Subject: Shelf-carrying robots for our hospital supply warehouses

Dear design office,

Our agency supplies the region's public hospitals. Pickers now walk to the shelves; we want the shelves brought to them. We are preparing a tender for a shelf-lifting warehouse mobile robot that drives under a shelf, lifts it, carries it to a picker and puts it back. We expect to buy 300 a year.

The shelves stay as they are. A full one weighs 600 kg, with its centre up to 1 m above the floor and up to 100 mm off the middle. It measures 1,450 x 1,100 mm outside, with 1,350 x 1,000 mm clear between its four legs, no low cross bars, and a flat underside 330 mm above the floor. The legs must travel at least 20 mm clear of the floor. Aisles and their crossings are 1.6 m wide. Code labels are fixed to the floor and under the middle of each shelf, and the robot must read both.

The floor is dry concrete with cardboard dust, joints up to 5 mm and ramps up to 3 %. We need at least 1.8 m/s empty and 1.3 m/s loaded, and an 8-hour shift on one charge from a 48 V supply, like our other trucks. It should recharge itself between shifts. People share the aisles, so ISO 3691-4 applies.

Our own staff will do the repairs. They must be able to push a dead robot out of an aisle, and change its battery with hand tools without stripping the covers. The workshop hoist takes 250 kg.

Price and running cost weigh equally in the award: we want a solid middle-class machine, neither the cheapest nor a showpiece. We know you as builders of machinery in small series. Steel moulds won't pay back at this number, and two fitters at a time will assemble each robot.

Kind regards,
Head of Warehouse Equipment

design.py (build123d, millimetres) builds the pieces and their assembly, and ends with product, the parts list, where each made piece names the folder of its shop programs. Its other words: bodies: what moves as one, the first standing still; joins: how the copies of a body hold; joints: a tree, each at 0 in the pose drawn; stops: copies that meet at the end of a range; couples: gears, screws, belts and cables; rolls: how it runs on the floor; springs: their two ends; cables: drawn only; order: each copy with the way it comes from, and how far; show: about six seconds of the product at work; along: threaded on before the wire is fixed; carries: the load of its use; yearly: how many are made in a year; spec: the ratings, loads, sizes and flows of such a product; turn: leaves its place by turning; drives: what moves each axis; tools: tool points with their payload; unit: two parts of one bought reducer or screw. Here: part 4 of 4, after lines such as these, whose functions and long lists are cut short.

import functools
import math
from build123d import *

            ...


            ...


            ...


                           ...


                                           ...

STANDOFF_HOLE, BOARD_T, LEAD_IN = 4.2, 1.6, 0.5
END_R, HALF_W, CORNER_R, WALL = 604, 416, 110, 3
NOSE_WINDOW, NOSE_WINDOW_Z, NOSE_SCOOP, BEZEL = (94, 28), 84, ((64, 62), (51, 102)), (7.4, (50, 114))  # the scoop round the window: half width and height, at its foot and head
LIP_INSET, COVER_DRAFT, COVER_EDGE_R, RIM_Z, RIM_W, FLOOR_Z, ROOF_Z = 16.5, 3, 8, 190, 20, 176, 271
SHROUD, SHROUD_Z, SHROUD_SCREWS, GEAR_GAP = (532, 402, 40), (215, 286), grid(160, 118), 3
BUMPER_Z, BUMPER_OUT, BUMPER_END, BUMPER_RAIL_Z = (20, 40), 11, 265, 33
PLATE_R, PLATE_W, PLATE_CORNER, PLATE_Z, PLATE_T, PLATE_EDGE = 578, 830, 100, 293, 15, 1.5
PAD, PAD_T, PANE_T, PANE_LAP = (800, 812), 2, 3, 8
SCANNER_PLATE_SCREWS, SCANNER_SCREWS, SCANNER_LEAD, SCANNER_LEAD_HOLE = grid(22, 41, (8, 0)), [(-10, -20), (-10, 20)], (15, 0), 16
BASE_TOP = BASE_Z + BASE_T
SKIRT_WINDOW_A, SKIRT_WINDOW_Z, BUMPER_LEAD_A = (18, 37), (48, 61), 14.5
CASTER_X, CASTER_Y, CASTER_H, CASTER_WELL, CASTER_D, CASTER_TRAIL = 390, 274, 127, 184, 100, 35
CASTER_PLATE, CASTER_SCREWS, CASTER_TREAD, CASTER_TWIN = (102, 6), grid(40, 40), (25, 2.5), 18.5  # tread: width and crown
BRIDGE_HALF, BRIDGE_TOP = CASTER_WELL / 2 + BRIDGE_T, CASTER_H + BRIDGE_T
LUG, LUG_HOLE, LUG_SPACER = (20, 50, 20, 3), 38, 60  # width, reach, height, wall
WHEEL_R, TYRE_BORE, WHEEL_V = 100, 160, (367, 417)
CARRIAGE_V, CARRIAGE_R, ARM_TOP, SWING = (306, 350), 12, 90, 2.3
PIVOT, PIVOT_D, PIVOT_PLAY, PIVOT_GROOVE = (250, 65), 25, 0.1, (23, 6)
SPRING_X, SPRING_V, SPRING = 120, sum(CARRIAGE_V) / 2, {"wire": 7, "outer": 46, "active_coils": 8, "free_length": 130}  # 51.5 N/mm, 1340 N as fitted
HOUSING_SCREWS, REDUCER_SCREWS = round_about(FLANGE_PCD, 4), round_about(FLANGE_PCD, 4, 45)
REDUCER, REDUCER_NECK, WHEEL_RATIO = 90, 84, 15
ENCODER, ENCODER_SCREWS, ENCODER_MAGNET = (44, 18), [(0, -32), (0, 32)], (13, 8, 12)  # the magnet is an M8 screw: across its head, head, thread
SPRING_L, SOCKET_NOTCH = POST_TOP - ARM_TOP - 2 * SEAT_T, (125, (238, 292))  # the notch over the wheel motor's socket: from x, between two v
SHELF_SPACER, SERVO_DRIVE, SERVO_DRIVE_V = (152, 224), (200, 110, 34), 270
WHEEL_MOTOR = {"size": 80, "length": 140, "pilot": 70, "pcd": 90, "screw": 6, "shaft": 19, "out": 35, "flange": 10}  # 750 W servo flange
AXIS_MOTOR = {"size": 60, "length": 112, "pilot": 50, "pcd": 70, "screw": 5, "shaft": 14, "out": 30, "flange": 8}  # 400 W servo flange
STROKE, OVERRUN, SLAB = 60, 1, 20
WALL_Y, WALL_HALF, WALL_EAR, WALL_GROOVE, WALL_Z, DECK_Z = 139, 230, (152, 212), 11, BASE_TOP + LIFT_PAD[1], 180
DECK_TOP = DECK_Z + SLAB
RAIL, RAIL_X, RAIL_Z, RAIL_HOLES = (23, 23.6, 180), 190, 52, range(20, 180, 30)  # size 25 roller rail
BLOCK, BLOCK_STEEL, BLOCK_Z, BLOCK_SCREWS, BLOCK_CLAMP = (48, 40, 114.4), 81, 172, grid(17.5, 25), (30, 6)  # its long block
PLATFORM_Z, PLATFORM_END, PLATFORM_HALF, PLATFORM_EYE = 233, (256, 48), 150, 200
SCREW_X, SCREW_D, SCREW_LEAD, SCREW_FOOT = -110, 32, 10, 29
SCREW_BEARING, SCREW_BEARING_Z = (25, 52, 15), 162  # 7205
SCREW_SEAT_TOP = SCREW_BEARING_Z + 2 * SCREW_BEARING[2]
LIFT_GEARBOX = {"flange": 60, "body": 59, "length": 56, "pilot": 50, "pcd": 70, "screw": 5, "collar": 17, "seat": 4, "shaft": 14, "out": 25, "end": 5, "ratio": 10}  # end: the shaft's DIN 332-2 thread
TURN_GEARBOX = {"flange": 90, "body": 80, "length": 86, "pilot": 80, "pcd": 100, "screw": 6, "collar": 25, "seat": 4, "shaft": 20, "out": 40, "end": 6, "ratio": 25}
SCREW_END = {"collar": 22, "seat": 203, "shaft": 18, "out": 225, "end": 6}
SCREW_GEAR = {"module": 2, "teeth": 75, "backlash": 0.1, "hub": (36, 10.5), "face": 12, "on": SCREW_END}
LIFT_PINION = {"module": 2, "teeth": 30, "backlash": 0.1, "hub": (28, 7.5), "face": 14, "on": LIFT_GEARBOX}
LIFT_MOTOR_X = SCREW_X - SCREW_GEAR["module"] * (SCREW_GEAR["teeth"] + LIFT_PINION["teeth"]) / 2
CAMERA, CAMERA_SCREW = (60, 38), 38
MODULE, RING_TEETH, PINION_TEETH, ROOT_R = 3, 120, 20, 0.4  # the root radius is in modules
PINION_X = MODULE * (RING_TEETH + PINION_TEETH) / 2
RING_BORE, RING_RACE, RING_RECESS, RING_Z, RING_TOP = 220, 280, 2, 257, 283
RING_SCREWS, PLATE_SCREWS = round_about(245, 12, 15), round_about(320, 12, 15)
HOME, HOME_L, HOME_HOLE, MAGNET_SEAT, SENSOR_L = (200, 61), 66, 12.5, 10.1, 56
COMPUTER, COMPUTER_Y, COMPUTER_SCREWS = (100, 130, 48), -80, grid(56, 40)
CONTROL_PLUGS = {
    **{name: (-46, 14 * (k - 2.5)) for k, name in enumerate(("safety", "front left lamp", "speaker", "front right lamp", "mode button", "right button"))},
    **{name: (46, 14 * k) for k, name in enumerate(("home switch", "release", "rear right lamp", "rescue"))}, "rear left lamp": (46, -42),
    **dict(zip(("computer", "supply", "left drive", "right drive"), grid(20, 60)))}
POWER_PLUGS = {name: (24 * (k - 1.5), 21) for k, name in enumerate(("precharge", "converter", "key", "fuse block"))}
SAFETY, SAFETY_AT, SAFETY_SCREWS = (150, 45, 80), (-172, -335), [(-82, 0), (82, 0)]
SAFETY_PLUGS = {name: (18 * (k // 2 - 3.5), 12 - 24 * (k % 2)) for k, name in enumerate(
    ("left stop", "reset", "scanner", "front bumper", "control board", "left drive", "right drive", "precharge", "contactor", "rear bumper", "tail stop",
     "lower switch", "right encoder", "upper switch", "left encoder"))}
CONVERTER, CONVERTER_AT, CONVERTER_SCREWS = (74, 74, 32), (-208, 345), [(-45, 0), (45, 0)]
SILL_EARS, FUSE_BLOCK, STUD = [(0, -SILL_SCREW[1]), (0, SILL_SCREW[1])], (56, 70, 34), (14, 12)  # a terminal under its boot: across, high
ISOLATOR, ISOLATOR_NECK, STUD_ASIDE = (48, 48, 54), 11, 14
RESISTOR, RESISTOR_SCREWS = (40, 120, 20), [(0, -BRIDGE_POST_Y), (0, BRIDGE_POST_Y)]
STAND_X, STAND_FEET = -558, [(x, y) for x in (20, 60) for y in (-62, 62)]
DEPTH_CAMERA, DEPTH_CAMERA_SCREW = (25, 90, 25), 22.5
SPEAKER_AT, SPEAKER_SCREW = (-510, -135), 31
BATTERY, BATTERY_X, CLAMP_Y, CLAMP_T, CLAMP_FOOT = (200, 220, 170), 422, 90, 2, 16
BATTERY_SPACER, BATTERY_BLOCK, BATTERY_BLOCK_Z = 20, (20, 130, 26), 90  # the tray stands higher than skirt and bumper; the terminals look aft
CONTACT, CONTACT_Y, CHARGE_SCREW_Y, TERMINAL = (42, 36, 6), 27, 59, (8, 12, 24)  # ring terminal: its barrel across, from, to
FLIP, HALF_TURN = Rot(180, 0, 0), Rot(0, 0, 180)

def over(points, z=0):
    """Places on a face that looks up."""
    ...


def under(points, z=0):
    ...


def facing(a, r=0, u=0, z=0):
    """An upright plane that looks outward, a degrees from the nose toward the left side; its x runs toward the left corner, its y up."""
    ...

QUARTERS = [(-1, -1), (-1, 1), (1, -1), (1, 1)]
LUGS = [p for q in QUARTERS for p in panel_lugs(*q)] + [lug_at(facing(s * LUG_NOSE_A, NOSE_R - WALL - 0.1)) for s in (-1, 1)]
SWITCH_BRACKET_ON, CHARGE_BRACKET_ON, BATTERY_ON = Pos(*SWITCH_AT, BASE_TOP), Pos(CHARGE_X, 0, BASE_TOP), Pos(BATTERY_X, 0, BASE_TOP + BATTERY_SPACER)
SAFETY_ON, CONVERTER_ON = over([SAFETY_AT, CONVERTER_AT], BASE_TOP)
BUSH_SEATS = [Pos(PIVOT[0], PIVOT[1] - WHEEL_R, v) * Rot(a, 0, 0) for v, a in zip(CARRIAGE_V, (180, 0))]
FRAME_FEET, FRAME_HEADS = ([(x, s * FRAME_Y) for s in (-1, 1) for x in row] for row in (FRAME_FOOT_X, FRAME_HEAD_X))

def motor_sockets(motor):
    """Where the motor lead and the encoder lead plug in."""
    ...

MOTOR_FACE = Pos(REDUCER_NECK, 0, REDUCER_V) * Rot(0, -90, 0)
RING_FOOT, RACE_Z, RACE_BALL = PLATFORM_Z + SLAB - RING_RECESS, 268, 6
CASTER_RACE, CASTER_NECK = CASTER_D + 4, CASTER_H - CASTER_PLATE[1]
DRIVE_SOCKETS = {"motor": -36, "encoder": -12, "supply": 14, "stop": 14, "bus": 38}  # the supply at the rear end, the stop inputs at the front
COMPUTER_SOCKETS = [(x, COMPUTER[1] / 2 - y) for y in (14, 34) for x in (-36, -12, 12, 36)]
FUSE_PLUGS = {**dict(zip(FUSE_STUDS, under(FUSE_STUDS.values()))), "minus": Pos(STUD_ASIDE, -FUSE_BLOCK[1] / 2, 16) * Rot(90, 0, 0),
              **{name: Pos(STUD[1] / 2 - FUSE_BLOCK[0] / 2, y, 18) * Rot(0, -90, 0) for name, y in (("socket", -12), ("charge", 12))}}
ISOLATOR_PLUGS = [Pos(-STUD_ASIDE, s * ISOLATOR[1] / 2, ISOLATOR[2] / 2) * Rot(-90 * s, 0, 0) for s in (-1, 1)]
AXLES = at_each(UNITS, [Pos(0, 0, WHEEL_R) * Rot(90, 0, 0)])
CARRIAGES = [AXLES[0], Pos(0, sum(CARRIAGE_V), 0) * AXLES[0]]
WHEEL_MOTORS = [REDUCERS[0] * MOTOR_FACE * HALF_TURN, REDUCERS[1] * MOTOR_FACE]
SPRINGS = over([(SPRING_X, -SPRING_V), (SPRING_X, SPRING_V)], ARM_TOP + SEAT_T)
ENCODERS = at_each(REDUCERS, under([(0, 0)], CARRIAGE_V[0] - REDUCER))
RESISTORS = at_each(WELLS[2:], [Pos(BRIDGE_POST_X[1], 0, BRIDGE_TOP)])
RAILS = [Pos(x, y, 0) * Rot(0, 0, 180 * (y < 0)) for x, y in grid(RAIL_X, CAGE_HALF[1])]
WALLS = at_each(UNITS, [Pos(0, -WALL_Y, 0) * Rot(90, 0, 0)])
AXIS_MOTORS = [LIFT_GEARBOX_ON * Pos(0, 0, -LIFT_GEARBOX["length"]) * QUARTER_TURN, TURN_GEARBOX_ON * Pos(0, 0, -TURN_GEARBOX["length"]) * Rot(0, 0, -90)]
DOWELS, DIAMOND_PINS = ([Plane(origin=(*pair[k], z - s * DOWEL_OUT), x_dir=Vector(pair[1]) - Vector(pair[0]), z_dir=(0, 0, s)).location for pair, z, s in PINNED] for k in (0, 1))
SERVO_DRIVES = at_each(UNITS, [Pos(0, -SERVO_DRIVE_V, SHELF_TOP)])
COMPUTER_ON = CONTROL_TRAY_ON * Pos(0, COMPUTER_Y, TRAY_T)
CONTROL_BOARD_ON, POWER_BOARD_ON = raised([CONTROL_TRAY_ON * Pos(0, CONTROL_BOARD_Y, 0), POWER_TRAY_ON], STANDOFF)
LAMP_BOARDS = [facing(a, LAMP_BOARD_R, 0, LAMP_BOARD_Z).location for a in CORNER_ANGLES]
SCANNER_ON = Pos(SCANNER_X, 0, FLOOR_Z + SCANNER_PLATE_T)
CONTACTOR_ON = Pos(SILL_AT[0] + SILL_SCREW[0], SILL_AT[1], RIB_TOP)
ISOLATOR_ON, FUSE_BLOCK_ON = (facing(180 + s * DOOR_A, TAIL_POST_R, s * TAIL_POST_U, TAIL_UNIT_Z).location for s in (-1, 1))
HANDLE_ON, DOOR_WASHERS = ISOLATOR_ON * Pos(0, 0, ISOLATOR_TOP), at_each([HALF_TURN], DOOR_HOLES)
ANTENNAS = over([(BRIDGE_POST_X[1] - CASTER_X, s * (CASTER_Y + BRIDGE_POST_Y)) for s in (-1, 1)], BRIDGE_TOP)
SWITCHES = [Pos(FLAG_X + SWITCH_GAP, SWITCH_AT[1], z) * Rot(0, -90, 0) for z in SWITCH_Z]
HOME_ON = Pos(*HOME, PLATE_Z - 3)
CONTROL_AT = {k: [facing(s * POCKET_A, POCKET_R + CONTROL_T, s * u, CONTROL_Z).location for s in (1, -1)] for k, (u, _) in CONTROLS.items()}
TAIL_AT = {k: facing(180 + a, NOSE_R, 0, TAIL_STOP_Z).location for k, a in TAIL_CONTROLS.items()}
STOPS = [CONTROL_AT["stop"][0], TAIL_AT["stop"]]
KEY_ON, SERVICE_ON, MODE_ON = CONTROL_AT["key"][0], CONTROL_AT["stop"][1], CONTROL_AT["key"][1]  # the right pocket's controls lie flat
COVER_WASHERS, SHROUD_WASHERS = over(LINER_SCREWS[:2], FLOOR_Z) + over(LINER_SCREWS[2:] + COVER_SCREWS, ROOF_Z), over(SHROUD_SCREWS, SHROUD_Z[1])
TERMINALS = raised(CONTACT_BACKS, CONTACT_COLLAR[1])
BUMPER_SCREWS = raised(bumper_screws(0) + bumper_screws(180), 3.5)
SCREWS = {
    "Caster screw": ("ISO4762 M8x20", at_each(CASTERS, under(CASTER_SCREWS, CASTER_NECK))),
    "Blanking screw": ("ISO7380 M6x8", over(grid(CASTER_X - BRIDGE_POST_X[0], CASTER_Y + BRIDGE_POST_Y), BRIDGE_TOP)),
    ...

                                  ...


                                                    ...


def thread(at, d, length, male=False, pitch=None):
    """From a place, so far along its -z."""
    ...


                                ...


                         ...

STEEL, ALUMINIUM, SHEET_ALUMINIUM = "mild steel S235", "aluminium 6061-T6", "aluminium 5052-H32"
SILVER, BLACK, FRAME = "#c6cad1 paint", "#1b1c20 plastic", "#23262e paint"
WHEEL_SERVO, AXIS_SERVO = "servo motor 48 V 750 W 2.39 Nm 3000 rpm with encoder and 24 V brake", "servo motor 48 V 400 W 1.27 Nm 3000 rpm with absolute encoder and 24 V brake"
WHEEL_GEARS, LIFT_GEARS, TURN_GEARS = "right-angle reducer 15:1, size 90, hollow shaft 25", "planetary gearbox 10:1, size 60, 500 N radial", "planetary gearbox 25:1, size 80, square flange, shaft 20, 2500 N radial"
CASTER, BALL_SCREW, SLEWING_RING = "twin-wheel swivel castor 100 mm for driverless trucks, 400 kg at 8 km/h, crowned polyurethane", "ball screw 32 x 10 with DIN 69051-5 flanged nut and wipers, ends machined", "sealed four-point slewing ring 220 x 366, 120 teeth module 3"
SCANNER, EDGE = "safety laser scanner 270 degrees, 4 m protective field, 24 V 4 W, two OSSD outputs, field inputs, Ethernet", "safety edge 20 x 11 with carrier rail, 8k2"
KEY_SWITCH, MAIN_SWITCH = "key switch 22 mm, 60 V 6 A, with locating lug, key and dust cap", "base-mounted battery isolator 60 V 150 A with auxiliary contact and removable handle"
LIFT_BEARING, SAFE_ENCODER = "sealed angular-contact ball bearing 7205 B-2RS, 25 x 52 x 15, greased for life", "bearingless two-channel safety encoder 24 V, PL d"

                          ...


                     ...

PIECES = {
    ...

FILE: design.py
    **made("Pinion", "alloy steel 42CrMo4", "blackened steel"), **made("Riser ring", ALUMINIUM, "aluminium"), **made("Top plate", ALUMINIUM, "#62656e paint"), **made("Grip pad", "rubber NBR", "black rubber"),
    **made("Front pane", "acrylic", "white plastic"), **made("Camera pane", "acrylic", "clear"), **made("Switch bracket", STEEL, "zinc steel"), **made("Switch flag", STEEL, "zinc steel"), **made("Lift shroud", "ABS", BLACK),
    **made("Control tray", SHEET_ALUMINIUM, "aluminium"), **made("Power tray", SHEET_ALUMINIUM, "aluminium"), **made("Lamp bracket", SHEET_ALUMINIUM, "aluminium"),
    **made("Control board", "FR4", "green"), **made("Power board", "FR4", "green"), **made("Lamp board", "FR4", "white"),
    **made("Scanner stand", STEEL, "zinc steel"), **made("Scanner plate", SHEET_ALUMINIUM, "aluminium"), **made("Battery tray", STEEL, "zinc steel"), **made("Battery clamp", STEEL, "zinc steel"),
    **made("Charge bracket", STEEL, "zinc steel"), **made("Charge block", "acetal (POM)", BLACK), **made("Charge contact", "copper", "nickel"), **made("Contact post", "copper", "nickel"),
    **made("Front left panel", "ABS", SILVER), **made("Front right panel", "ABS", SILVER), **made("Rear left panel", "ABS", SILVER), **made("Rear right panel", "ABS", SILVER),
    **made("Nose panel", "ABS", "#26282e plastic"), **made("Camera bezel", "ABS", "#26282e plastic"), **made("Tail panel", "ABS", "#26282e plastic"), **made("Recess liner", "ABS", BLACK), **made("Top cover", "ABS", BLACK), **made("Lug", "aluminium 6063-T6", "aluminium"),
    **made("Left lens", "acrylic", "#c8ffd8 plastic"), **made("Right lens", "acrylic", "#c8ffd8 plastic"), **made("Control panel", STEEL, "#15171a paint"),
    "Caster plate": bought(CASTER, "zinc steel", 650), "Caster fork": bought(CASTER, "zinc steel", 880), "Caster wheel": bought(CASTER, "#b8682a plastic", 420), "Caster nut": {"bought": "ISO4032 M8"},
    "Bumper rail": bought(EDGE, "aluminium", 90), "Bumper": bought(EDGE, "black rubber", 260, material="rubber EPDM"),
    "Grommet": bought("cable grommet for a 14 hole in 2 mm sheet", "black rubber", 1, material="rubber EPDM"),
    "Pivot bush": bought("oil-filled sintered bronze flanged bush ISO 2795, 25 x 32 x 20", "bronze", 55, material="sintered bronze"),
    "Reducer case": bought(WHEEL_GEARS, "aluminium", 1900, *threads(over(REDUCER_SCREWS, CARRIAGE_V[0]), 8, 18), *threads([MOTOR_FACE * p for p in under(round_about(WHEEL_MOTOR["pcd"], 4, 45))], 6, 12),
                           *threads(under(ENCODER_SCREWS, CARRIAGE_V[0] - REDUCER), 4, 9)),
    "Wheel encoder": bought(SAFE_ENCODER, "black paint", 70), "Encoder magnet": bought("magnet screw M8 x 12 for a bearingless encoder", "stainless steel", 14, thread(Location(), 8, ENCODER_MAGNET[2], True)),
    "Reducer output": bought(WHEEL_GEARS, "steel", 1150), "Reducer input": bought(WHEEL_GEARS, "steel", 250),
    "Wheel motor stator": bought(WHEEL_SERVO, "black paint", 2400), "Wheel motor rotor": bought(WHEEL_SERVO, "steel", 900),
    "Wheel bearing outer ring": bought("ball bearing 6206-2RS, 30 x 62 x 16", "steel", 105), "Wheel bearing inner ring": bought("ball bearing 6206-2RS, 30 x 62 x 16", "steel", 95),
    "Housing circlip": bought("circlip DIN 472, 62 x 2", "blackened steel", 11), "Axle circlip": bought("circlip DIN 471, 30 x 1.5", "blackened steel", 3),
    "Shaft seal": bought("radial shaft seal 38 x 62 x 7, NBR", "black rubber", 22, material="rubber NBR"), "Axle key": bought("parallel key DIN 6885 A, 8 x 7 x 50", "steel", 21),
    "Servo drive": bought("two-axis servo drive 48 V, 2 x 20 A rated, 60 A peak, CANopen, two-channel safe torque off, quick stop, 57 V 40 A brake chopper, brake outputs with release input", "#30343c paint", 900),
    "Brake resistor": bought("aluminium-cased braking resistor 1.5 ohm, 100 W, 3 kJ in 1 s, with thermal switch", "aluminium", 190),
    "Dowel": {"bought": "ISO2338 8x18"}, "Diamond pin": bought("diamond dowel pin, hardened and ground, shank 8 m6 x 12, head 7.9 x 6", "steel", 6),
    "Rail": bought("roller profile rail size 25, 180 long", "steel", 555), "Runner block": bought("long roller runner block size 25 with wipers, 33.9 kN, 990 Nm", "steel", 750, *threads([Pos(x, BLOCK[1], z) * Rot(-90, 0, 0) for x, z in BLOCK_SCREWS], 6, 8)),
    "Ball screw": bought(BALL_SCREW, "steel", 1050, thread(Pos(0, 0, SCREW_SEAT_TOP + 9), SCREW_BEARING[0], 10, True, 1.5), end_thread(SCREW_END)), "Ball nut": bought(BALL_SCREW, "steel", 820),
    "Screw bearing outer ring": bought(LIFT_BEARING, "steel", 70), "Screw bearing inner ring": bought(LIFT_BEARING, "steel", 60),
    "Locknut": bought("bearing locknut M25 x 1.5, size KM5, self-locking", "steel", 28, thread(Pos(0, 0, 7), SCREW_BEARING[0], 7, pitch=1.5)),
    "Lift gearbox case": bought(LIFT_GEARS, "aluminium", 680, *gearbox_threads(LIFT_GEARBOX)), "Lift gearbox output": bought(LIFT_GEARS, "steel", 130, end_thread(LIFT_GEARBOX)), "Lift gearbox input": bought(LIFT_GEARS, "steel", 90),
    "Turn gearbox case": bought(TURN_GEARS, "aluminium", 2000, *gearbox_threads(TURN_GEARBOX)), "Turn gearbox input": bought(TURN_GEARS, "steel", 90),
    "Turn gearbox output": bought(TURN_GEARS, "steel", 900, end_thread(TURN_GEARBOX)),
    "Axis motor stator": bought(AXIS_SERVO, "black paint", 1250), "Axis motor rotor": bought(AXIS_SERVO, "steel", 400),
    **{f"{use} washer": bought("large washer ISO 7093 M6", "blackened steel", 3) for use in ("Shroud", "Cover", "Door")},
    "Pinion washer": bought("shaft end washer 6.6 x 25 x 2", "blackened steel", 7), "Lift pinion washer": bought("extra large washer ISO 7094 M5", "blackened steel", 4),
    "Slewing inner ring": bought(SLEWING_RING, "steel", 5100), "Slewing gear ring": bought(SLEWING_RING, "blackened steel", 7100, *threads(over(PLATE_SCREWS, RING_TOP), 8, 19)),
    "Home magnet": {"bought": "MAGNET 10x3"},
    "Home switch": bought("Hall proximity switch M12 x 1, 24 V", "nickel", 30, thread(Location(), 12, HOME_L, True, 1)),
    "Lift switch": bought("inductive safety switch M12 x 1, 24 V, 4 mm, PL d, two OSSD outputs", "nickel", 30, thread(Location(), 12, SENSOR_L, True, 1)),
    "Switch nut": bought("thin nut M12 x 1", "nickel", 4, thread(Pos(0, 0, 4), 12, 4, pitch=1)),
    "Code camera": bought("code-reading camera with ring light, 24 V 3 W, Ethernet", "black paint", 180),
    "Computer": bought("fanless navigation computer 24 V 25 W with radio, inertial sensor and four powered Ethernet ports", "#3a4a66 paint", 850),
    "Tray standoff": {"bought": "STANDOFF M3x10"}, "Lamp standoff": {"bought": "STANDOFF M3x10"},  # their heads, which sink flush into the sheet, are left off
    "Skirt nut": {"bought": "CLINCH M4"}, "Stand nut": {"bought": "CLINCH M5"}, "Bracket nut": {"bought": "CLINCH M5"},
    "Clamp pad": bought("self-adhesive EPDM foam pad 20 x 36 x 3", "black rubber", 1, material="foam"),
    "Depth camera": bought("depth camera 5 V 2 W, USB", "#0c0d10 plastic", 75, *threads(under([(-DEPTH_CAMERA_SCREW, 0), (DEPTH_CAMERA_SCREW, 0)]), 3, 7)),
    "Scanner base": bought(SCANNER, "#1f6fb5 paint", 200, *threads(under(SCANNER_SCREWS), 4, 9)), "Scanner hood": bought(SCANNER, "#34343c plastic", 50),
    "Speaker": bought("speaker 8 ohm 3 W in its case", "black plastic", 60), "Antenna": bought("antenna 2.4 and 5 GHz, M6 stud", "black plastic", 30, thread(Location(), 6, 6, True)),
    "Battery": bought("lithium iron phosphate battery 48 V 30 Ah, 100 A, 150 A for 10 s, with 125 A main fuse, cell protection, thermistors, CAN, and two fused one-way charge ports with an enable input", "#2f5fa8 paint", 15000),
    "Converter": bought("DC converter 48 V to 24 V, 10 A", "aluminium", 300), "Contactor": bought("DC contactor 150 A, 24 V coil, with mirror contact", "black plastic", 450),
    "Fuse block": bought("covered fuse block 58 V 200 A with two 70 A MIDI fuses, one 20 A and two 7.5 A blade fuses and a minus stud", "black plastic", 220),
    "Safety controller": bought("two-channel safety controller 24 V 5 W, PL e, with a monitor for the speeds, their difference and the direction of two encoders, inputs for stop buttons, 8k2 edges and OSSD, "
                                "tested outputs with off-delay, outputs for the scanner's fields, and a 60 V relay contact", "#e8c21c plastic", 520),
    "Isolator": bought(MAIN_SWITCH, "black plastic", 220), "Isolator handle": bought(MAIN_SWITCH, "#d3200f plastic", 10),
    "Release button": bought("flat push button 22 mm, 24 V 1 A", "stainless steel", 24, thread(Location(), 22, 14, True, 1)),
    "Charge socket": bought("four-pole panel socket 22 mm, 60 V 20 A, with cap", "black plastic", 30, thread(Location(), 22, 14, True, 1)),
    "Contact washer": bought("conical spring washer DIN 6796 M6, pressed flat", "zinc steel", 1), "Contact nut": {"bought": "ISO4032 M6"}, "Ring terminal": bought("insulated ring terminal M6 for 6 mm2", "nickel", 3),
    "Shroud spacer": spacer_data(SHROUD_Z[1] - WALL - PLATFORM_Z - SLAB),
    "Short spacer": spacer_data(LUG_SPACER), "Middle spacer": spacer_data(FLOOR_Z - WALL - BRIDGE_TOP), "Long spacer": spacer_data(ROOF_Z - WALL - BRIDGE_TOP), "Tray spacer": spacer_data(BATTERY_SPACER),
    "Stop legend": bought("emergency stop backing plate 50 x 50", "#e8a81c plastic", 3),
    "Stop button": bought("emergency stop button 22 mm, two NC contacts, 24 V 3 A", "#d3200f plastic", 45, thread(Location(), 22, 14, True, 1)),
    "Push button": bought("push button 19 mm, 24 V 1 A", "stainless steel", 20, thread(Location(), 19, 14, True, 1)),
    "Mode button": bought("flat push button 22 mm, 24 V 1 A", "stainless steel", 24, thread(Location(), 22, 14, True, 1)),
    "Service socket": bought("Ethernet panel socket 22 mm with cap", "black plastic", 20, thread(Location(), 22, 14, True, 1)),
    "Key switch": bought(KEY_SWITCH, "chrome", 45, thread(Location(), 22, 14, True, 1)), "Key": bought(KEY_SWITCH, "black plastic", 8), "Key cap": bought(KEY_SWITCH, "black rubber", 2),
    "Ring nut": bought("panel nut M22 x 1", "black plastic", 2, thread(Pos(0, 0, 4), 22, 4, pitch=1)), "Button nut": bought("panel nut M19 x 1", "nickel", 3, thread(Pos(0, 0, 3), 19, 3, pitch=1)),
    **{use: {"bought": size, **({"finish": "blackened steel"} if use in ("Hub cap screw", "Cover screw", "Panel screw", "Nose screw", "Door screw") else {})} for use, (size, _) in SCREWS.items()},
}


def batch(name, size=1, k=0, skip=0):
    """The names of a piece's kth batch of copies."""
    return [f"{name}-{skip + size * k + i + 1}" for i in range(size)]


def every(use): return batch(use, len(SCREWS[use][1]))
def nth(k, *names): return [f"{name}-{k + 1}" for name in names]
def way(place): return [round(v, 5) for v in Plane(place).z_dir]
def step(copies, side=(0, 0, 1), travel=320): return {"put": copies, "from": list(side), "travel": travel}
def group(name, first, *steps): return {"group": name, "steps": [{"put": first}, *steps]}


def driven(use, size=None, k=0, skip=0):
    """The step that drives a batch of screws."""
    size = size or len(SCREWS[use][1])
    return step(batch(use, size, k, skip), way(SCREWS[use][1][skip + size * k]), 70)


def rotor_of(k, name): return [f"{name} input-1", f"Axis motor rotor-{k + 1}"]


BELOW, SIDES, CORNERS = (0, 0, -1), ["left", "right"], ["front left", "front right", "rear left", "rear right"]
PANELS = [f"{corner.capitalize()} panel-1" for corner in CORNERS]
LENSES = ["Left lens-1", "Right lens-1", "Right lens-2", "Left lens-2"]

BODIES = {"chassis": ["Base plate-1"]}
for k, side in enumerate(SIDES):
    BODIES[f"{side} carriage"] = (nth(k, "Carriage", "Reducer case", "Wheel motor stator", "Wheel bearing housing", "Outer spacer", "Housing circlip", "Shaft seal", "Wheel encoder") + batch("Wheel bearing outer ring", 2, k)
                                  + batch("Pivot bush", 2, k) + batch("Encoder screw", 2, k) + nth(2 * k, "Spring seat")
                                  + [c for name in ("Reducer screw", "Wheel housing screw", "Wheel motor screw") for c in batch(name, 4, k)])
    BODIES[f"{side} wheel"] = (nth(k, "Tyre", "Wheel centre", "Hub ring", "Hub cap", "Axle", "Axle key", "Axle circlip", "Inner spacer", "Reducer output", "Encoder magnet")
                               + batch("Wheel bearing inner ring", 2, k) + batch("Wheel screw", 6, k) + batch("Hub cap screw", 3, k))
    BODIES[f"{side} rotor"] = nth(k, "Wheel motor rotor", "Reducer input")
for k, corner in enumerate(CORNERS):
    BODIES[f"{corner} fork"], BODIES[f"{corner} caster wheel"], BODIES[f"{corner} twin wheel"] = nth(k, "Caster fork"), nth(k, "Caster wheel"), nth(k + 4, "Caster wheel")
BODIES |= {
    "cage": nth(0, "Lower plate", "Platform", "Ball nut", "Slewing inner ring", "Turn gearbox case", "Home switch", "Switch flag", "Lift shroud") + ["Axis motor stator-2"] + batch("Switch nut", 2) + batch("Cage frame", 2) + batch("Rail", 4)
            + batch("Dowel", 3, 0, 1) + batch("Diamond pin", 3, 0, 1)
            + batch("Axis motor screw", 4, 1) + batch("Shroud spacer", 4) + batch("Shroud washer", 4) + [c for use in ("Rail screw", "Frame screw", "Ball nut screw", "Turn gearbox screw", "Ring screw", "Shroud screw", "Flag screw") for c in every(use)],
    "lift screw": nth(0, "Ball screw", "Locknut", "Screw gear", "Pinion washer", "Pinion screw") + batch("Screw bearing inner ring", 2),
    "lift pinion": nth(0, "Lift gearbox output", "Lift pinion", "Lift pinion washer", "Lift pinion screw"), "lift rotor": rotor_of(0, "Lift gearbox"),
    "plate": nth(0, "Top plate", "Riser ring", "Slewing gear ring", "Grip pad", "Front pane", "Camera pane", "Home magnet") + every("Plate screw"),
    "pinion": nth(0, "Pinion", "Turn gearbox output") + nth(1, "Pinion washer", "Pinion screw"), "turn rotor": rotor_of(1, "Turn gearbox"),
}

def hinge(name, on, at, axis=(0, 0, 1), moves=None): return {"name": name, "type": "hinge", "on": on, "moves": moves or name, "at": list(at), "axis": list(axis)}


JOINTS = [
    # The chassis stands on its four casters, 780 x 548. A spring presses each drive wheel on the floor with 870 N, and lets it follow the floor 10 up or down.
    *(hinge(f"{side} suspension", "chassis", (PIVOT[0], s * SPRING_V, PIVOT[1]), (0, 1, 0), f"{side} carriage") | {"range": [-SWING, SWING], "holds_by": "load"} for side, s in zip(SIDES, (-1, 1))),
    *(hinge(f"{side} wheel", f"{side} carriage", (0, s * sum(WHEEL_V) / 2, WHEEL_R), (0, -1, 0)) for side, s in zip(SIDES, (-1, 1))),
    *(hinge(f"{side} rotor", f"{side} carriage", at.position, way(at)) for side, at in zip(SIDES, WHEEL_MOTORS)),
    *(hinge(f"{corner} swivel", "chassis", (x, y, CASTER_NECK - 5), moves=f"{corner} fork") for corner, (x, y) in zip(CORNERS, grid(CASTER_X, CASTER_Y))),
    *(hinge(f"{corner} {which} wheel", f"{corner} fork", (x + CASTER_TRAIL, y + s * CASTER_TWIN, CASTER_D / 2), (0, -1, 0))
      for which, s in (("caster", -1), ("twin", 1)) for corner, (x, y) in zip(CORNERS, grid(CASTER_X, CASTER_Y))),
    {"name": "lift", "type": "slide", "on": "chassis", "moves": "cage", "at": [0, 0, BLOCK_Z], "axis": [0, 0, 1], "range": [-OVERRUN, STROKE + OVERRUN]},
    hinge("lift screw", "chassis", (SCREW_X, 0, SCREW_BEARING_Z + SCREW_BEARING[2])), hinge("lift pinion", "chassis", (LIFT_MOTOR_X, 0, DECK_TOP)), hinge("lift rotor", "chassis", AXIS_MOTORS[0].position),
    hinge("turn", "cage", (0, 0, RACE_Z), moves="plate"), hinge("pinion", "cage", (PINION_X, 0, PLATFORM_Z)), hinge("turn rotor", "cage", AXIS_MOTORS[1].position),
]

PIN_HOSTS = ["Cage frame-1", "Cage frame-2", "Cage frame-1", "Deck-1"]
JOINS = [
    *([c, "Base plate-1", "weld"] for name in ("Long rib", "Cross rib", "Sill", "Lift pad", "Skirt") for c in batch(name, 2)), ["Floor cap-1", "Base plate-1", "weld"],  # MIG fillets, stitched
    *([a, b, "weld"] for a in batch("Cross rib", 2) for b in batch("Long rib", 2) + batch("Skirt", 2)), *([f"Sill-{k}", rib, "weld"] for k in (1, 2) for rib in ("Cross rib-1", f"Long rib-{k}")),
    *([c, "Base plate-1", "weld"] for c in batch("Caster bridge", 4) + batch("Well wall", 4)), *([f"Caster bridge-{k + 1}", f"Cross rib-{2 - k // 2}", "weld"] for k in range(4)),  # the wells' seams are closed
    *([*nth(k, a, b), "weld"] for k in range(4) for a, b in (("Well wall", "Caster bridge"), ("Well lid", "Well wall"), ("Well lid", "Caster bridge"))),
    *([c, host, "press"] for k in (0, 1) for c, host in zip(batch("Spring seat", 2, k), nth(k, "Carriage", "Drive top plate"))),
    *([c, f"Carriage-{k + 1}", "press"] for k in (0, 1) for c in batch("Pivot bush", 2, k)),
    *([f"Dowel-{k + 1}", host, "press"] for k, host in enumerate(["Lift wall-1", *PIN_HOSTS, *batch("Pivot block", 4)])),
    *([f"Diamond pin-{k + 1}", host, "press"] for k, host in enumerate(["Lift wall-2", *PIN_HOSTS])),
    *([*nth(k, "Block shim", "Lift wall"), "glue"] for k in (0, 1)),  # set in retaining compound
    ["Camera pane-2", "Base plate-1", "glue"], ["Camera bezel-1", "Nose panel-1", "glue"],
    *([*nth(k, a, b), how] for k in (0, 1) for a, b, how in (("Tyre", "Wheel centre", "overmould"), ("Shaft seal", "Wheel bearing housing", "press"), ("Housing circlip", "Wheel bearing housing", "snap"),
                                                             ("Axle circlip", "Axle", "snap"))),
    *([c, "Top plate-1", "glue"] for c in nth(0, "Grip pad", "Front pane", "Camera pane", "Home magnet")),
    *([c, tray, "press"] for k, tray in enumerate(("Control tray-1", "Power tray-1")) for c in batch("Tray standoff", 4, k)),
    *([c, f"Lamp bracket-{k + 1}", "press"] for k in range(4) for c in batch("Lamp standoff", 2, k)),
    *([f"Skirt nut-{k + 1}", f"Skirt-{k % 2 + 1}", "press"] for k in range(4)), *([c, "Scanner stand-1", "press"] for c in batch("Stand nut", 4)), *([c, "Charge bracket-1", "press"] for c in batch("Bracket nut", 2)),
    *([*nth(k, "Clamp pad", "Battery clamp"), "glue"] for k in range(4)),
    *([c, panel, "glue"] for k, panel in enumerate(PANELS) for c in batch("Lug", 3, k)),  # methacrylate adhesive
    *([c, "Nose panel-1", "glue"] for c in batch("Lug", 2, 6)),
    *([lens, f"Skirt-{k % 2 + 1}", "glue"] for k, lens in enumerate(LENSES)),
]


def caster(k): return nth(k, "Caster plate", "Caster fork", "Caster wheel") + nth(k + 4, "Caster wheel")
def pins(k): return nth(k, "Dowel", "Diamond pin")


def drive_steps(k):
    side, out = SIDES[k], way(AXLES[k])
    inward, bearing = [-v for v in out], lambda i: [f"Wheel bearing {ring} ring-{2 * k + i}" for ring in ("outer", "inner")]
    return [
        group(f"{side} hub", nth(k, "Wheel bearing housing"), *(step(c, out, 200) for c in (bearing(1), nth(k, "Outer spacer", "Inner spacer"), bearing(2), *([c] for c in nth(k, "Housing circlip", "Shaft seal", "Axle")))),
              step(nth(k, "Axle circlip"), inward, 120), step(nth(k, "Axle key"), travel=70), step(nth(k, "Encoder magnet"), inward, 30)),
        group(f"{side} drive", nth(k, "Carriage"), *(step([c], way(CARRIAGES[k] * at), 40) for c, at in zip(batch("Pivot bush", 2, k), BUSH_SEATS)), step(nth(2 * k, "Spring seat"), travel=120),
              step(nth(k, "Reducer case", "Reducer output", "Reducer input"), inward, 60), driven("Reducer screw", 4, k), step([f"@{side} hub"], out, 160), driven("Wheel housing screw", 4, k),
              step(nth(k, "Wheel motor stator", "Wheel motor rotor"), [-v for v in way(WHEEL_MOTORS[k])], 160), driven("Wheel motor screw", 4, k),
              step(nth(k, "Pivot pin"), out, 100), step(nth(2 * k, "Pivot block"), inward, 40), step(nth(2 * k + 1, "Pivot block"), out, 40), driven("Pivot set screw", 2, k), step(batch("Dowel", 2, k, len(DOWELS)), BELOW, 30),
              step(nth(k, "Wheel encoder"), inward, 30), driven("Encoder screw", 2, k)),
        step([f"@{side} drive"]), driven("Pivot screw", 4, k), step(nth(k, "Wheel guard")), driven("Guard screw", 2, k),
        step(batch("Pillar", 4, k)), driven("Post foot screw", 4, k), step(nth(k, "Spring")),
        group(f"{side} top plate", nth(k, "Drive top plate"), step(nth(2 * k + 1, "Spring seat"), BELOW, 20)), step([f"@{side} top plate"]), driven("Post head screw", 4, k),
        step(nth(k, "Servo drive")), driven("Servo drive screw", 4, k),
        group(f"{side} wheel", nth(k, "Wheel centre"), {"put": nth(k, "Tyre"), "in_place": "poured"}),  # pressed round the centre and cured in its mould
        step([f"@{side} wheel"], out, 90), step(nth(k, "Hub ring"), out, 60), driven("Wheel screw", 6, k), step(nth(k, "Hub cap"), out, 40), driven("Hub cap screw", 3, k),
    ]


def gearmotor(k, name):
    return group(f"{name.lower()} gearmotor", nth(0, *(f"{name} gearbox {part}" for part in ("case", "output", "input"))), step(nth(k, "Axis motor stator", "Axis motor rotor"), BELOW, 60), driven("Axis motor screw", 4, k))


LIFT_STEPS = [
    gearmotor(0, "Lift"), gearmotor(1, "Turn"),
    group("lift drive", ["@lift gearmotor"], step(["Motor plate-1"], travel=60), driven("Lift gearbox screw"), step(["Lift pinion-1"], travel=40), step(["Lift pinion washer-1"], travel=30), driven("Lift pinion screw")),
    group("deck", ["Deck-1"], step(pins(4), travel=30), step(batch("Rest post", 2), travel=40), driven("Rest post screw"),
          step(["Code camera-1"], travel=40), driven("Camera screw", 2), step(["Code camera-2"], BELOW, 80), driven("Camera screw", 2, 1)),
    group("platform", ["Platform-1"], step(["@turn gearmotor"], BELOW, 80), driven("Turn gearbox screw"), step(["Pinion-1"], travel=60), step(["Pinion washer-2"], travel=30), driven("Pinion screw", 1, 1),
          step(["Home switch-1"], travel=60), step(["Switch nut-1"], travel=50), step(["Switch nut-2"], BELOW, 30)),
    group("left frame", ["Cage frame-1"], step(pins(1), BELOW, 30), step(pins(3), travel=30)), group("right frame", ["Cage frame-2"], step(pins(2), BELOW, 30)),
    group("lift", ["Lower plate-1"], step(["Switch flag-1"], travel=40), driven("Flag screw"), step(["@left frame"]), step(["@right frame"]), driven("Frame screw", len(FRAME_FEET)),
          *(s for k, rail in enumerate(RAILS) for s in (step(nth(k, "Rail"), (0, 1 if rail.position.Y > 0 else -1, 0), 40), driven("Rail screw", len(RAIL_HOLES), k))), step(batch("Runner block", 4), travel=140),
          step(["Ball screw-1", "Ball nut-1"], BELOW, 220), driven("Ball nut screw"), step(["Screw bearing housing-1"], travel=100),
          *(step(nth(k, "Screw bearing outer ring", "Screw bearing inner ring"), travel=100) for k in (0, 1)), step(["Locknut-1"], travel=60),
          # The walls take their places from the guides; the deck's clearance holes and the diamond pin follow them.
          # The master block is clamped and screwed first. The follower is screwed after the wall has been run through its stroke, and only then gets its shim.
          *(s for k in (0, 1) for s in (step(nth(k, "Lift wall"), way(WALLS[k]), 40), driven("Block set screw", 2, 2 * k), driven("Block screw", 4, 2 * k),
                                        driven("Block screw", 4, 2 * k + 1), step(nth(k, "Block shim"), travel=110), driven("Block set screw", 2, 2 * k + 1))), step(pins(0), BELOW, 30),
          step(["@deck"], travel=140), driven("Deck screw"), driven("Screw housing screw"), step(["@lift drive"], travel=220), driven("Motor plate screw"),
          step(["Screw gear-1"], travel=60), step(["Pinion washer-1"], travel=30), driven("Pinion screw", 1),
          step(["@platform"], travel=220), driven("Frame screw", len(FRAME_HEADS), 0, len(FRAME_FEET)), step(["Slewing inner ring-1", "Slewing gear ring-1"], travel=50), driven("Ring screw")),
    group("lift switches", ["Switch bracket-1"], step(batch("Lift switch", 2), (1, 0, 0), 60), step(["Switch nut-3", "Switch nut-5"], (-1, 0, 0), 30), step(["Switch nut-4", "Switch nut-6"], (1, 0, 0), 60)),
    step(["@lift switches"]), driven("Foot screw", 2, 0, 8), step(["Camera pane-2"]), step(["@lift"]), driven("Wall foot screw"),
]

POWER_STEPS = [
    group("power tray", ["Power tray-1"], step(batch("Tray standoff", 4, 1), BELOW, 20), step(["Power board-1"], travel=60), driven("Board screw", 4, 1)),
    step(["@power tray"]), step(nth(0, "Safety controller", "Converter", "Contactor")), driven("Power unit screw"),
]

ELECTRIC_STEPS = [
    group("control tray", ["Control tray-1"], step(batch("Tray standoff", 4), BELOW, 20), step(["Control board-1"], travel=60), driven("Board screw", 4)),
    group("stand", ["Scanner stand-1"], step(batch("Stand nut", 4), BELOW, 20), step(["Depth camera-1"], (-1, 0, 0), 30), driven("Depth camera screw")),
    step(["@control tray"]), step(["@stand"]), driven("Foot screw", 8), step(["Computer-1"]), driven("Computer screw"),
    step(batch("Nose bracket", 2) + ["Speaker-1"]), driven("Foot screw", 4, 0, 12),
    *(s for k, at in enumerate(LAMP_BOARDS) for s in (
        group(f"lamp {k + 1}", nth(k, "Lamp bracket"), step(nth(k, "Grommet") + batch("Lamp standoff", 2, k), [-v for v in way(at)], 40), step(nth(k, "Lamp board"), way(at), 20), driven("Board screw", 2, k, 8)), step([f"@lamp {k + 1}"]))),
    driven("Foot screw", 8, 0, 16), step(batch("Antenna", 2) + batch("Brake resistor", 2)), driven("Resistor screw"),
    *(s for k, (unit, on) in enumerate((("Isolator-1", ISOLATOR_ON), ("Fuse block-1", FUSE_BLOCK_ON))) for s in (
        group(f"{SIDES[k]} post", nth(k, "Tail post"), step(batch("Short spacer", 2, k, 14), way(on), 20), step([unit], way(on), 80), driven("Tail unit screw", 2, k)), step([f"@{SIDES[k]} post"]))),
    driven("Tail post screw"), step(batch("Tray spacer", 4)), step(["Battery tray-1"]),
    *(group(f"clamp {k + 1}", nth(k, "Battery clamp"), step(nth(k, "Clamp pad"), BELOW, 10)) for k in range(4)),
    # The battery slides in from the tail under the front clamps, and out again without any cover but the tail panel coming off.
    step(["@clamp 3"]), step(["@clamp 4"]), driven("Clamp screw", 2), step(["Battery-1"], (1, 0, 0)), step(["@clamp 1"], (1, 0, 0), 140), step(["@clamp 2"], (1, 0, 0), 140), driven("Clamp screw", 2, 1),
    group("charge block", ["Charge block-1"], step(batch("Charge contact", 2), (1, 0, 0), 20), step(batch("Contact post", 2), (-1, 0, 0), 30), driven("Contact screw")),
    group("charge bracket", ["Charge bracket-1"], step(batch("Bracket nut", 2), (-1, 0, 0), 20), step(["@charge block"], (1, 0, 0), 60), driven("Charge block screw"),
          *(step(batch(name, 2), (-1, 0, 0), 14) for name in ("Ring terminal", "Contact washer", "Contact nut"))),
    step(["@charge bracket"]), driven("Foot screw", 2, 0, 10),
]


def panel_steps(k):
    (end, s), steps = QUARTERS[k], []
    if end < 0:
        out = way(CONTROL_AT["stop"][k])
        controls = [["Service socket-1", "Mode button-1"]] if k else [["Stop legend-1"], ["Stop button-1"], ["Key switch-1", "Key-1", "Key cap-1"]]
        steps = [*(step(c, out, 80) for c in (nth(k, "Control panel"), nth(k, "Push button"), *controls)), step(batch("Ring nut", 2, k) + nth(k, "Button nut"), [-v for v in out], 60)]
    lugs = [step([c], Plane(at).x_dir, 40) for c, at in zip(batch("Lug", 3, k), LUGS[3 * k:])]
    return [group(CORNERS[k], [PANELS[k]], *steps, *lugs), step([f"@{CORNERS[k]}"], (end * cos(45), s * sin(45), 0), 160), driven("Panel screw", 1, k), driven("Lug screw", 3, k)]


COVER_STEPS = [
    step(batch("Short spacer", 14) + batch("Middle spacer", 2) + batch("Long spacer", 4)),
    group("nose", ["Nose panel-1"], step(batch("Lug", 2, 6) + ["Camera bezel-1"], (1, 0, 0), 60)), step(["@nose"]), driven("Lug screw", 2, 6), *(driven("Nose screw", 1, k) for k in (0, 1)),
    *(s for k in range(4) for s in panel_steps(k)), *(step([lens], way(at), 30) for lens, at in zip(LENSES, LAMP_BOARDS)),
    step(batch("Shroud spacer", 4), travel=40), step(["Lift shroud-1"], travel=80), step(batch("Shroud washer", 4), travel=20), driven("Shroud screw"),
    step(["Recess liner-1", "Top cover-1"], travel=140), step(batch("Cover washer", len(COVER_WASHERS)), travel=20), driven("Cover screw"),
    group("scanner", ["Scanner base-1", "Scanner hood-1"], step(["Scanner plate-1"], BELOW, 20), driven("Scanner screw")), step(["@scanner"], travel=120), driven("Scanner plate screw"),
    *({"put": nth(k, "Bumper"), "along": f"Bumper rail-{k + 1}"} for k in (0, 1)),
    group("plate", ["Top plate-1"], step(nth(0, "Front pane", "Camera pane", "Home magnet"), BELOW, 30), step(["Grip pad-1"], travel=20)), step(["Riser ring-1"], travel=60), step(["@plate"], travel=60), driven("Plate screw"),
    group("tail", ["Tail panel-1"], step(["Stop legend-2"], (1, 0, 0), 20),
          *(s for k, (c, at) in enumerate(zip(("Stop button-2", "Release button-1", "Charge socket-1"), TAIL_AT.values())) for s in (step([c], way(at), 60), step(nth(k + 4, "Ring nut"), way(at * FLIP), 60)))),
    step(["@tail"], (1, 0, 0), 100), *(s for k in (0, 1) for s in (step(batch("Door washer", 2, k), way(DOOR_WASHERS[2 * k]), 30), driven("Door screw", 2, k))),
    step(["Isolator handle-1"], way(HANDLE_ON), 60) | {"turn": {"at": list(HANDLE_ON.position), "axis": way(HANDLE_ON), "angle": 90}},
]

ORDER = [
    {"put": ["Base plate-1"]}, step(["Floor cap-1"], BELOW, 20), *(step(batch(name, 2)) for name in ("Lift pad", "Long rib", "Cross rib", "Sill")),
    *(step(batch(name, 4)) for name in ("Caster bridge", "Well wall", "Well lid")),
    *(step(nth(k, "Skirt"), way(AXLES[k]), 440) for k in (0, 1)),
    *(step(nth(k, "Skirt nut"), (0, -s, 0), 20) for k, (_, s) in enumerate(QUARTERS)),
    *(step(caster(k), BELOW, 140) for k in range(4)), driven("Caster screw"), step(batch("Caster nut", 16), travel=30), driven("Blanking screw"),
    *(step(nth(k, "Bumper rail"), (s, 0, 0), 380) for k, s in enumerate((-1, 1))), *(driven("Bumper screw", 1, k) for k in range(len(BUMPER_SCREWS))),
    *LIFT_STEPS, *POWER_STEPS, *drive_steps(0), *drive_steps(1), *ELECTRIC_STEPS, *COVER_STEPS,
]


# ================================================================ cables
def port(at, way): return Vector(at), Vector(way).normalized()
def out_of(place): return port(place.position, Plane(place).z_dir)
def behind(place, depth): return out_of(place * Pos(0, 0, -depth) * FLIP)
def control_plug(name): return out_of(CONTROL_BOARD_ON * Pos(*CONTROL_PLUGS[name], BOARD_T))
def power_plug(name): return out_of(POWER_BOARD_ON * Pos(*POWER_PLUGS[name], BOARD_T))
def safety_plug(name): return out_of(SAFETY_ON * Pos(*SAFETY_PLUGS[name], SAFETY[2] + 8))
def fuse_plug(name): return out_of(FUSE_BLOCK_ON * FUSE_PLUGS[name] * Pos(0, 0, STUD[1]))
def converter_plug(side): return out_of(CONVERTER_ON * Pos(side * (CONVERTER[0] / 2 - 6), 0, CONVERTER[2]))
def isolator_lug(k): return out_of(ISOLATOR_ON * ISOLATOR_PLUGS[k] * Pos(0, 0, STUD[1]))
def computer_plug(k): return out_of(COMPUTER_ON * Pos(*COMPUTER_SOCKETS[k], COMPUTER[2] + 12))
def drive_plug(k, end, name): return out_of(SERVO_DRIVES[k] * Pos(end * (SERVO_DRIVE[0] / 2 + 10), DRIVE_SOCKETS[name], 18) * Rot(0, 90 * end, 0))
def motor_plug(on, motor, k, side): return out_of(on * motor_sockets(motor)[k] * Pos(11 * side, 7, 0) * Rot(0, 90 * side, 0))
def battery_plug(y, way): return port(BATTERY_TERMINALS + Vector(way.X * BATTERY_BLOCK[0] / 2, y, way.Z * BATTERY_BLOCK[2] / 2), way)
def socket_pin(x, y): return behind(TAIL_AT["socket"] * Pos(x, y, 0), 32)
def chopper_plug(k): return out_of(SERVO_DRIVES[k] * Pos(0, -SERVO_DRIVE[1] / 2 - 10, 18) * Rot(90, 0, 0))
def resistor_plug(k): return out_of(RESISTORS[k] * Pos(0, (50, -50)[k], RESISTOR[2]))
def barrel(k): return out_of(TERMINALS[k] * Pos(0, TERMINAL[2], TERMINAL[0] / 2) * Rot(-90, 0, 0))
def stud(side): return out_of(CONTACTOR_ON * Pos(0, 13 * side, 66))


def laid(d, start, end, way):
    """A cable's points. way: the straight at its start, moves along x, y or z (to a number, or in line with its end; a comma makes one slanted move of two), and the straight at its end."""
    first, *moves, last = way.split()
    corners, goal = [start[0], start[0] + start[1] * float(first)], end[0] + end[1] * float(last)
    for move in moves:
        to = {word[0]: word[1:] for word in move.split(",")}
        corners.append(Vector(*(float(to[axis] or aim) if axis in to else v for axis, v, aim in zip("xyz", corners[-1], goal))))
    points, r = [start], BEND * d
    for before, corner, after in zip(corners, corners[1:], corners[2:] + [end[0]]):
        a, b = (corner - before).normalized(), (after - corner).normalized()
        if half := round(a.get_angle(b) / 2, 2):
            points += [(corner - a * r * tan(half), a), (corner + (b - a).normalized() * r * (1 / cos(half) - 1), (a + b).normalized()), (corner + b * r * tan(half), b)]
    return points + [(end[0], -end[1])]


def cable(d, colour, start, end, way, moving=None, *loop):
    """With a moving body, the cable begins at that body's points, and sweeps freely from the last of them to start."""
    points = [(moving, *p) for p in loop] + [("chassis", *p) for p in laid(d, start, end, way)]
    return {"d": d, "finish": f"{colour} rubber", "through": [[body, [round(v, 2) for v in at], [round(v, 4) for v in along]] for body, at, along in points]}


def wheel_lead(k, socket, d, colour, name, way):
    at, out = motor_plug(WHEEL_MOTORS[k], WHEEL_MOTOR, socket, FRONT[k])
    return cable(d, colour, port(at + (out - X) * (85, 50)[socket], -X), drive_plug(k, FRONT[k], name), way, f"{SIDES[k]} carriage", (at, out), (at + out * 5, out))


def encoder_lead(k, way):
    at, out = port((ENCODERS[k] * Pos(0, 0, 12)).position + Z * ENCODER[0] / 2, Z)
    return cable(4, "yellow", port(at + Vector(-45, (-20, 20)[k], 62), -X), safety_plug(f"{SIDES[k]} encoder"), way, f"{SIDES[k]} carriage", (at, out), (at + out * 5, out))


def turn_lead(socket, d, colour, name, way):
    at, out = motor_plug(AXIS_MOTORS[1], AXIS_MOTOR, socket, -1)
    return cable(d, colour, port(at + Vector(0, (115, 145)[socket], STROKE + 10), (0, 0, 1)), drive_plug(1, -1, name), way, "cage", (at, out), (at + out * 10, out))


BEND, X, Y, Z = 3.3, Vector(1, 0, 0), Vector(0, 1, 0), Vector(0, 0, 1)
FRONT = (-1, 1)  # the end of the left and of the right servo drive that looks forward
BATTERY_TERMINALS = BATTERY_ON.position + Vector((BATTERY[0] + BATTERY_BLOCK[0]) / 2, 0, CLAMP_T + BATTERY_BLOCK_Z)
HOME_LOOP = laid(4, behind(HOME_ON, HOME_L), port((275, 20, 190), Y), "34 x 41")
BUMPER_LEADS = [behind(facing(a + BUMPER_LEAD_A, END_R + 0.6, 0, BUMPER_RAIL_Z + 1).location, 0) for a in (0, 180)]

# Rails:  48 V, 60 A, 150 A peak  battery with its 125 A fuse > isolator > fuse block's feed > contactor > fuse block's bus, in 16 mm2; from each 70 A fuse to a servo drive in 2 x 10 mm2
#         48 V, 5 A     fuse block's feed > 7.5 A fuse > power board > key switch > converter
#         48 V, 1 A     key switch > slow fuse, relay, resistor and diode on the power board > drives: charges them for a second; the contactor closes once they report the voltage
#         24 V, 10 A    converter, or two rescue pins of the charge socket > control board > a self-resetting fuse each for computer, either drive's logic and brakes,
#                       safety controller (with scanner, wheel encoders, lift switches and contactor), lamps, and switches
#         5 V and 3.3 V control board's own regulators; 5 V, 0.9 A from the computer's USB for the depth camera
#         54.8 V, 30 A  dock contacts > battery's first charge port, dead until the battery is told over CAN that it is docked
#         54.8 V, 15 A  charge socket > 20 A fuse in the fuse block > battery's second charge port, in 4 mm2; it closes only on a charger's voltage, which wakes a flat battery
#                       Neither port gives current out, and the isolator's auxiliary contact holds both open while it is off.
#         57 V, 38 A    each drive's chopper > its 1.5 ohm resistor: 4.3 kW together, so that the motors brake with a full or cold battery too
# Drives: the left one runs the left wheel (19 A, 57 A peak) and the lift (11 A, 15 A peak), the right one the right wheel and the turntable: 30 A, 72 A peak each.
#         Each motor has one cable for phases and 24 V brake, and one for its encoder.
# Stop:   both stop buttons (two contacts each), both safety edges and the scanner's two OSSD go straight to the safety controller. A cable of its own, with no
#         steady 24 V in it, takes quick stop and two channels of safe torque off to each drive. The motors brake, at 2 m/s2 with the lift down and 0.5 with it raised;
#         3.2 s later torque and contactor drop, and the brakes close on standing wheels (stop category 1). They close at once if the wheels don't slow down.
#         The contactor's mirror contact is read back; the left push button resets.
#         While torque is off, the release button in the tail opens the two wheel brakes, so that the robot can be pushed.
# Speed:  a two-channel encoder on each axle, and both lift switches, go straight to the safety controller too. It picks the scanner's field by speed, direction and lift,
#         and stops the robot above 2.1 m/s with the lift down, 1.5 with it raised, 0.3 in the short field that enters a shelf, and 0.1 in reverse.
#         With the lift raised, it also stops the robot when the wheels' speeds differ by more than 0.3 m/s.
# Inputs: home switch and the other buttons go to the control board; service socket, scanner data, and cameras with their supply, to the computer.
# Plugs, boots over the studs, and the ties that hold the cables to the ribs, are left off
CABLES = [
    cable(8, "red", battery_plug(-50, -Z), isolator_lug(0), "30 x,y 41"),
    cable(8, "red", isolator_lug(1), fuse_plug("feed"), "43 x,y z 30"),
    cable(8, "red", fuse_plug("contactor"), stud(-1), "28 x405,y,z x 27"),
    cable(8, "red", stud(1), fuse_plug("bus"), "27 y150 x275,y,z x 127"),
    cable(8, "black", battery_plug(50, -Z), fuse_plug("minus"), "29 y145 x,y,z 16"),
    cable(7, "orange", fuse_plug("right drive"), drive_plug(1, -1, "supply"), "60 y200 x280 x,y,z 120"),  # flat twin, as is the next
    cable(7, "orange", fuse_plug("left drive"), drive_plug(0, 1, "supply"), "53 z260 y-230 x165 x,y,z 21"),
    cable(6, "black", fuse_plug("power board"), power_plug("fuse block"), "68 x310 y-165 x,y,z 41"),
    cable(5, "red", socket_pin(4, -4), fuse_plug("socket"), "17 x,y-60,z y 25"),
    cable(5, "red", fuse_plug("charge"), battery_plug(50, Z), "10 x,y 33"),
    cable(5, "black", socket_pin(-4, -4), battery_plug(36, Z), "10 x,y-80,z y 40"),
    cable(4, "grey", out_of(ISOLATOR_ON * Pos(ISOLATOR[0] / 2, -14, 22) * Rot(0, 90, 0)), battery_plug(-BATTERY_BLOCK[1] / 2, -Y), "10 x,y,z 15"),
    cable(6, "red", barrel(0), battery_plug(-CONTACT_Y, X), "33 x,y,z 2"),
    cable(6, "black", barrel(1), battery_plug(CONTACT_Y, X), "33 x,y,z 2"),
    cable(6, "white", chopper_plug(0), resistor_plug(0), "21 x250 x,y 73"),
    cable(6, "white", chopper_plug(1), resistor_plug(1), "21 x250 x,y 73"),
    encoder_lead(0, "9 x,y,z 49"),
    encoder_lead(1, "223 y205,z y-175 x y 77"),
    wheel_lead(0, 0, 8, "orange", "motor", "30 x,y,z 160"),
    wheel_lead(0, 1, 5, "green", "encoder", "19 y x z 110"),
    wheel_lead(1, 0, 8, "orange", "motor", "48 y250 x z120 y z 125"),
    wheel_lead(1, 1, 5, "green", "encoder", "19 y x z 110"),
    turn_lead(0, 7, "orange", "motor", "46 y260 x y,z 58"),
    turn_lead(1, 5, "green", "encoder", "12 x,y,z 21"),
    cable(7, "orange", motor_plug(AXIS_MOTORS[0], AXIS_MOTOR, 0, -1), drive_plug(0, 1, "motor"), "60 z175 y-210 z x y 32"),
    cable(5, "green", motor_plug(AXIS_MOTORS[0], AXIS_MOTOR, 1, -1), drive_plug(0, 1, "encoder"), "129 z105 y-330 z260 y x z 20"),
    cable(5, "black", power_plug("converter"), converter_plug(1), "61 x285,y-145,z y x 152"),
    cable(4, "black", power_plug("key"), out_of(KEY_ON * Pos(0, 10, -34) * Rot(-90, 0, 0)), "39 x200,y-170,z x-280 y x 17"),
    cable(6, "black", converter_plug(-1), control_plug("supply"), "43 y170 x y,z 44"),
    cable(6, "purple", control_plug("left drive"), drive_plug(0, -1, "bus"), "90 x-275 z245 y-290 x y,z 51"),
    cable(6, "purple", control_plug("right drive"), drive_plug(1, 1, "bus"), "107 y x-270 y275 z x y 31"),
    cable(5, "purple", control_plug("computer"), computer_plug(1), "53 x,z y 21"),
    cable(5, "purple", battery_plug(-55, Z), drive_plug(1, -1, "bus"), "28 x560,z235 y20 x280 y210 x145 x,y,z 18"),
    cable(4, "grey", safety_plug("contactor"), out_of(CONTACTOR_ON * Pos(-28, 0, 25) * Rot(0, -90, 0)), "67 x-195,z250 x285 y-300 y x z 14"),
    cable(5, "yellow", safety_plug("left drive"), drive_plug(0, FRONT[0], "stop"), "27 x y z 123"),
    cable(5, "yellow", safety_plug("right drive"), drive_plug(1, FRONT[1], "stop"), "33 x-285,y-320,z260 y x z 17"),
    cable(5, "yellow", behind(SCANNER_ON * Pos(*SCANNER_LEAD) * Pos(0, -3.5, 0), 0), safety_plug("scanner"), "32 y-35,z y x 39"),
    cable(5, "purple", control_plug("safety"), safety_plug("control board"), "56 y-165 z x-390 y x 46"),
    cable(4, "grey", safety_plug("precharge"), power_plug("precharge"), "12 z x y 102"),
    cable(4, "grey", control_plug("release"), behind(TAIL_AT["release"], 32), "122 x-275 z260 y235 x490 y x z 22"),
    cable(5, "black", control_plug("rescue"), socket_pin(0, 5), "26 z120 y165 x435 x,y190,z230 y z 24"),
    cable(4, "yellow", safety_plug("left stop"), behind(STOPS[0], 41), "24 x y z 18"),
    cable(5, "blue", computer_plug(6), behind(SERVICE_ON, 32), "20 x-415 y55 x y 34"),
    cable(4, "yellow", safety_plug("tail stop"), behind(STOPS[1], 41), "47 y-300,z190 x100 y-190 x z240 y z 14"),
    cable(4, "yellow", safety_plug("front bumper"), BUMPER_LEADS[0], "16 y-375 x-450 y z65 x z 22"),
    cable(4, "yellow", safety_plug("rear bumper"), BUMPER_LEADS[1], "65 x25,y-180 x z y 70"),
    cable(4, "grey", safety_plug("reset"), behind(CONTROL_AT["button"][0], 32), "32 y-315 x y z 17"),
    cable(4, "grey", control_plug("right button"), behind(CONTROL_AT["button"][1], 32), "43 x z y 45"),
    cable(4, "grey", control_plug("mode button"), behind(MODE_ON, 32), "46 x,y115,z y 14"),
    cable(4, "grey", control_plug("front left lamp"), behind(LAMP_BOARDS[0], 0), "31 x-480 z45 y-235 x,y,z 37"),
    cable(4, "grey", control_plug("front right lamp"), behind(LAMP_BOARDS[1], 0), "35 x,y145,z y 40"),
    cable(4, "grey", control_plug("rear left lamp"), behind(LAMP_BOARDS[2], 0), "68 x-270 y-170 x z y 38"),
    cable(4, "grey", control_plug("rear right lamp"), behind(LAMP_BOARDS[3], 0), "65 x-280 y165 x z y 40"),
    cable(4, "grey", control_plug("speaker"), port((*SPEAKER_AT, BASE_TOP + 26), Z), "28 x-445,z y x 29"),
    cable(4, "yellow", behind(SWITCHES[0], SENSOR_L), safety_plug("lower switch"), "20 z250 y-330 x-120 z170 x,y,z 25"),
    cable(4, "yellow", behind(SWITCHES[1], SENSOR_L), safety_plug("upper switch"), "14 y-95 z y-175 x-55 y x 57"),
    cable(4, "grey", port((280, -150, 220), -Y), control_plug("home switch"), "16 z190 y z x 121", "cage", *HOME_LOOP),
    cable(5, "blue", behind(SCANNER_ON * Pos(*SCANNER_LEAD) * Pos(0, 3.5, 0), 0), computer_plug(0), "28 x,y 59"),
    cable(4, "blue", port((STAND_X, 0, NOSE_WINDOW_Z), X), computer_plug(4), "93 z55 y z x 17"),
    cable(5, "blue", port((0, -CAMERA[0] / 2, DECK_TOP + 16), -Y), computer_plug(7), "26 x65 z130 x y,z 17"),
    cable(5, "blue", port((0, -CAMERA[0] / 2, DECK_Z - 16), -Y), computer_plug(3), "40 x-250 y z x 22"),
    cable(3, "black", out_of(ANTENNAS[0] * Pos(13, 0, 7) * Rot(0, 90, 0)), computer_plug(5), "16 z y-70 x y 14"),
    cable(3, "black", out_of(ANTENNAS[1] * Pos(13, 0, 7) * Rot(0, 90, 0)), computer_plug(2), "19 z y25 x y 21"),
]

PAYLOAD = 600

product = {
    "name": "Shelf-lifting warehouse robot", "yearly": 300, "pieces": PIECES, "bodies": BODIES, "joins": JOINS, "joints": JOINTS,
    "stops": [*({"joint": f"{side} suspension", "at": at, "between": [f"Carriage-{k + 1}", other]} for k, side in enumerate(SIDES) for at, other in ((SWING, f"Drive top plate-{k + 1}"), (-SWING, "Base plate-1"))),
              {"joint": "lift", "at": -OVERRUN, "between": ["Platform-1", "Rest post-1"]}, {"joint": "lift", "at": STROKE + OVERRUN, "between": ["Cage frame-1", "Deck-1"]}],
    "springs": [{"copy": f"Spring-{k + 1}", "from": [f"{side} carriage", list(at.position)], "to": ["chassis", list(at.position + Z * SPRING_L)]} for k, (side, at) in enumerate(zip(SIDES, SPRINGS))],

    "couples": [
        *({"follows": f"{side} rotor", "drive": f"{side} wheel", "ratio": s * WHEEL_RATIO, "between": nth(k, "Reducer input", "Reducer output"), "unit": True} for k, (side, s) in enumerate(zip(SIDES, (1, -1)))),
        {"follows": "lift screw", "drive": "lift", "ratio": -360 / SCREW_LEAD, "between": ["Ball screw-1", "Ball nut-1"], "unit": True},
        {"follows": "lift pinion", "drive": "lift screw", "ratio": -SCREW_GEAR["teeth"] / LIFT_PINION["teeth"], "between": ["Lift pinion-1", "Screw gear-1"]},
        {"follows": "lift rotor", "drive": "lift pinion", "ratio": LIFT_GEARBOX["ratio"], "between": ["Lift gearbox input-1", "Lift gearbox output-1"], "unit": True},
        {"follows": "pinion", "drive": "turn", "ratio": -RING_TEETH / PINION_TEETH, "between": ["Pinion-1", "Slewing gear ring-1"]},
        {"follows": "turn rotor", "drive": "pinion", "ratio": TURN_GEARBOX["ratio"], "between": ["Turn gearbox input-1", "Turn gearbox output-1"], "unit": True}],
    "drives": [
        *({"joint": f"{side} wheel", "by": nth(k, "Wheel motor stator", "Wheel motor rotor"), "rated": 33, "peak": 99, "speed": 1200, "brake": True} for k, side in enumerate(SIDES)),
        {"joint": "lift", "by": nth(0, "Axis motor stator", "Axis motor rotor"), "rated": 10000, "peak": 15000, "speed": 20, "brake": True},  # the drive's current is limited to what the gearbox bears: 11 Nm and 380 N at the pinion
        {"joint": "turn", "by": nth(1, "Axis motor stator", "Axis motor rotor"), "rated": 170, "peak": 240, "speed": 120, "brake": True}],  # 40 Nm and 1420 N at the pinion
    "tools": [{"on": "Top plate-1", "at": [0, 0, PLATE_Z + PLATE_T + PAD_T], "payload_kg": PAYLOAD}],
    "rolls": {"along": [-1, 0, 0], "wheels": [[f"{side} wheel", f"Tyre-{k + 1}"] for k, side in enumerate(SIDES)] + [[name, *copies] for name, copies in BODIES.items() if copies[0].startswith("Caster wheel")]},
    "cables": CABLES, "order": ORDER,
    "show": [{"move": {"roll": 500}, "seconds": 1.3}, {"light": True, "move": {"lift": STROKE}, "seconds": 1.5}, {"move": {"turn": 90}, "seconds": 1.3}, {"move": {"roll": 0}, "seconds": 1.3}, {"move": {"turn": 0}, "seconds": 1}, {"move": {"lift": 0}, "seconds": 1.2}],
    "carries": [{"on": ["Top plate-1"], "newtons": round(PAYLOAD * 9.81)}],
    "spec": {"grams": 226000, "size": [2 * (END_R - WALL + BUMPER_OUT), 2 * (HALF_W - WALL + BUMPER_OUT), PLATE_Z + PLATE_T + PAD_T], "volts": 48, "watts": 180, "run_hours": 8},
}
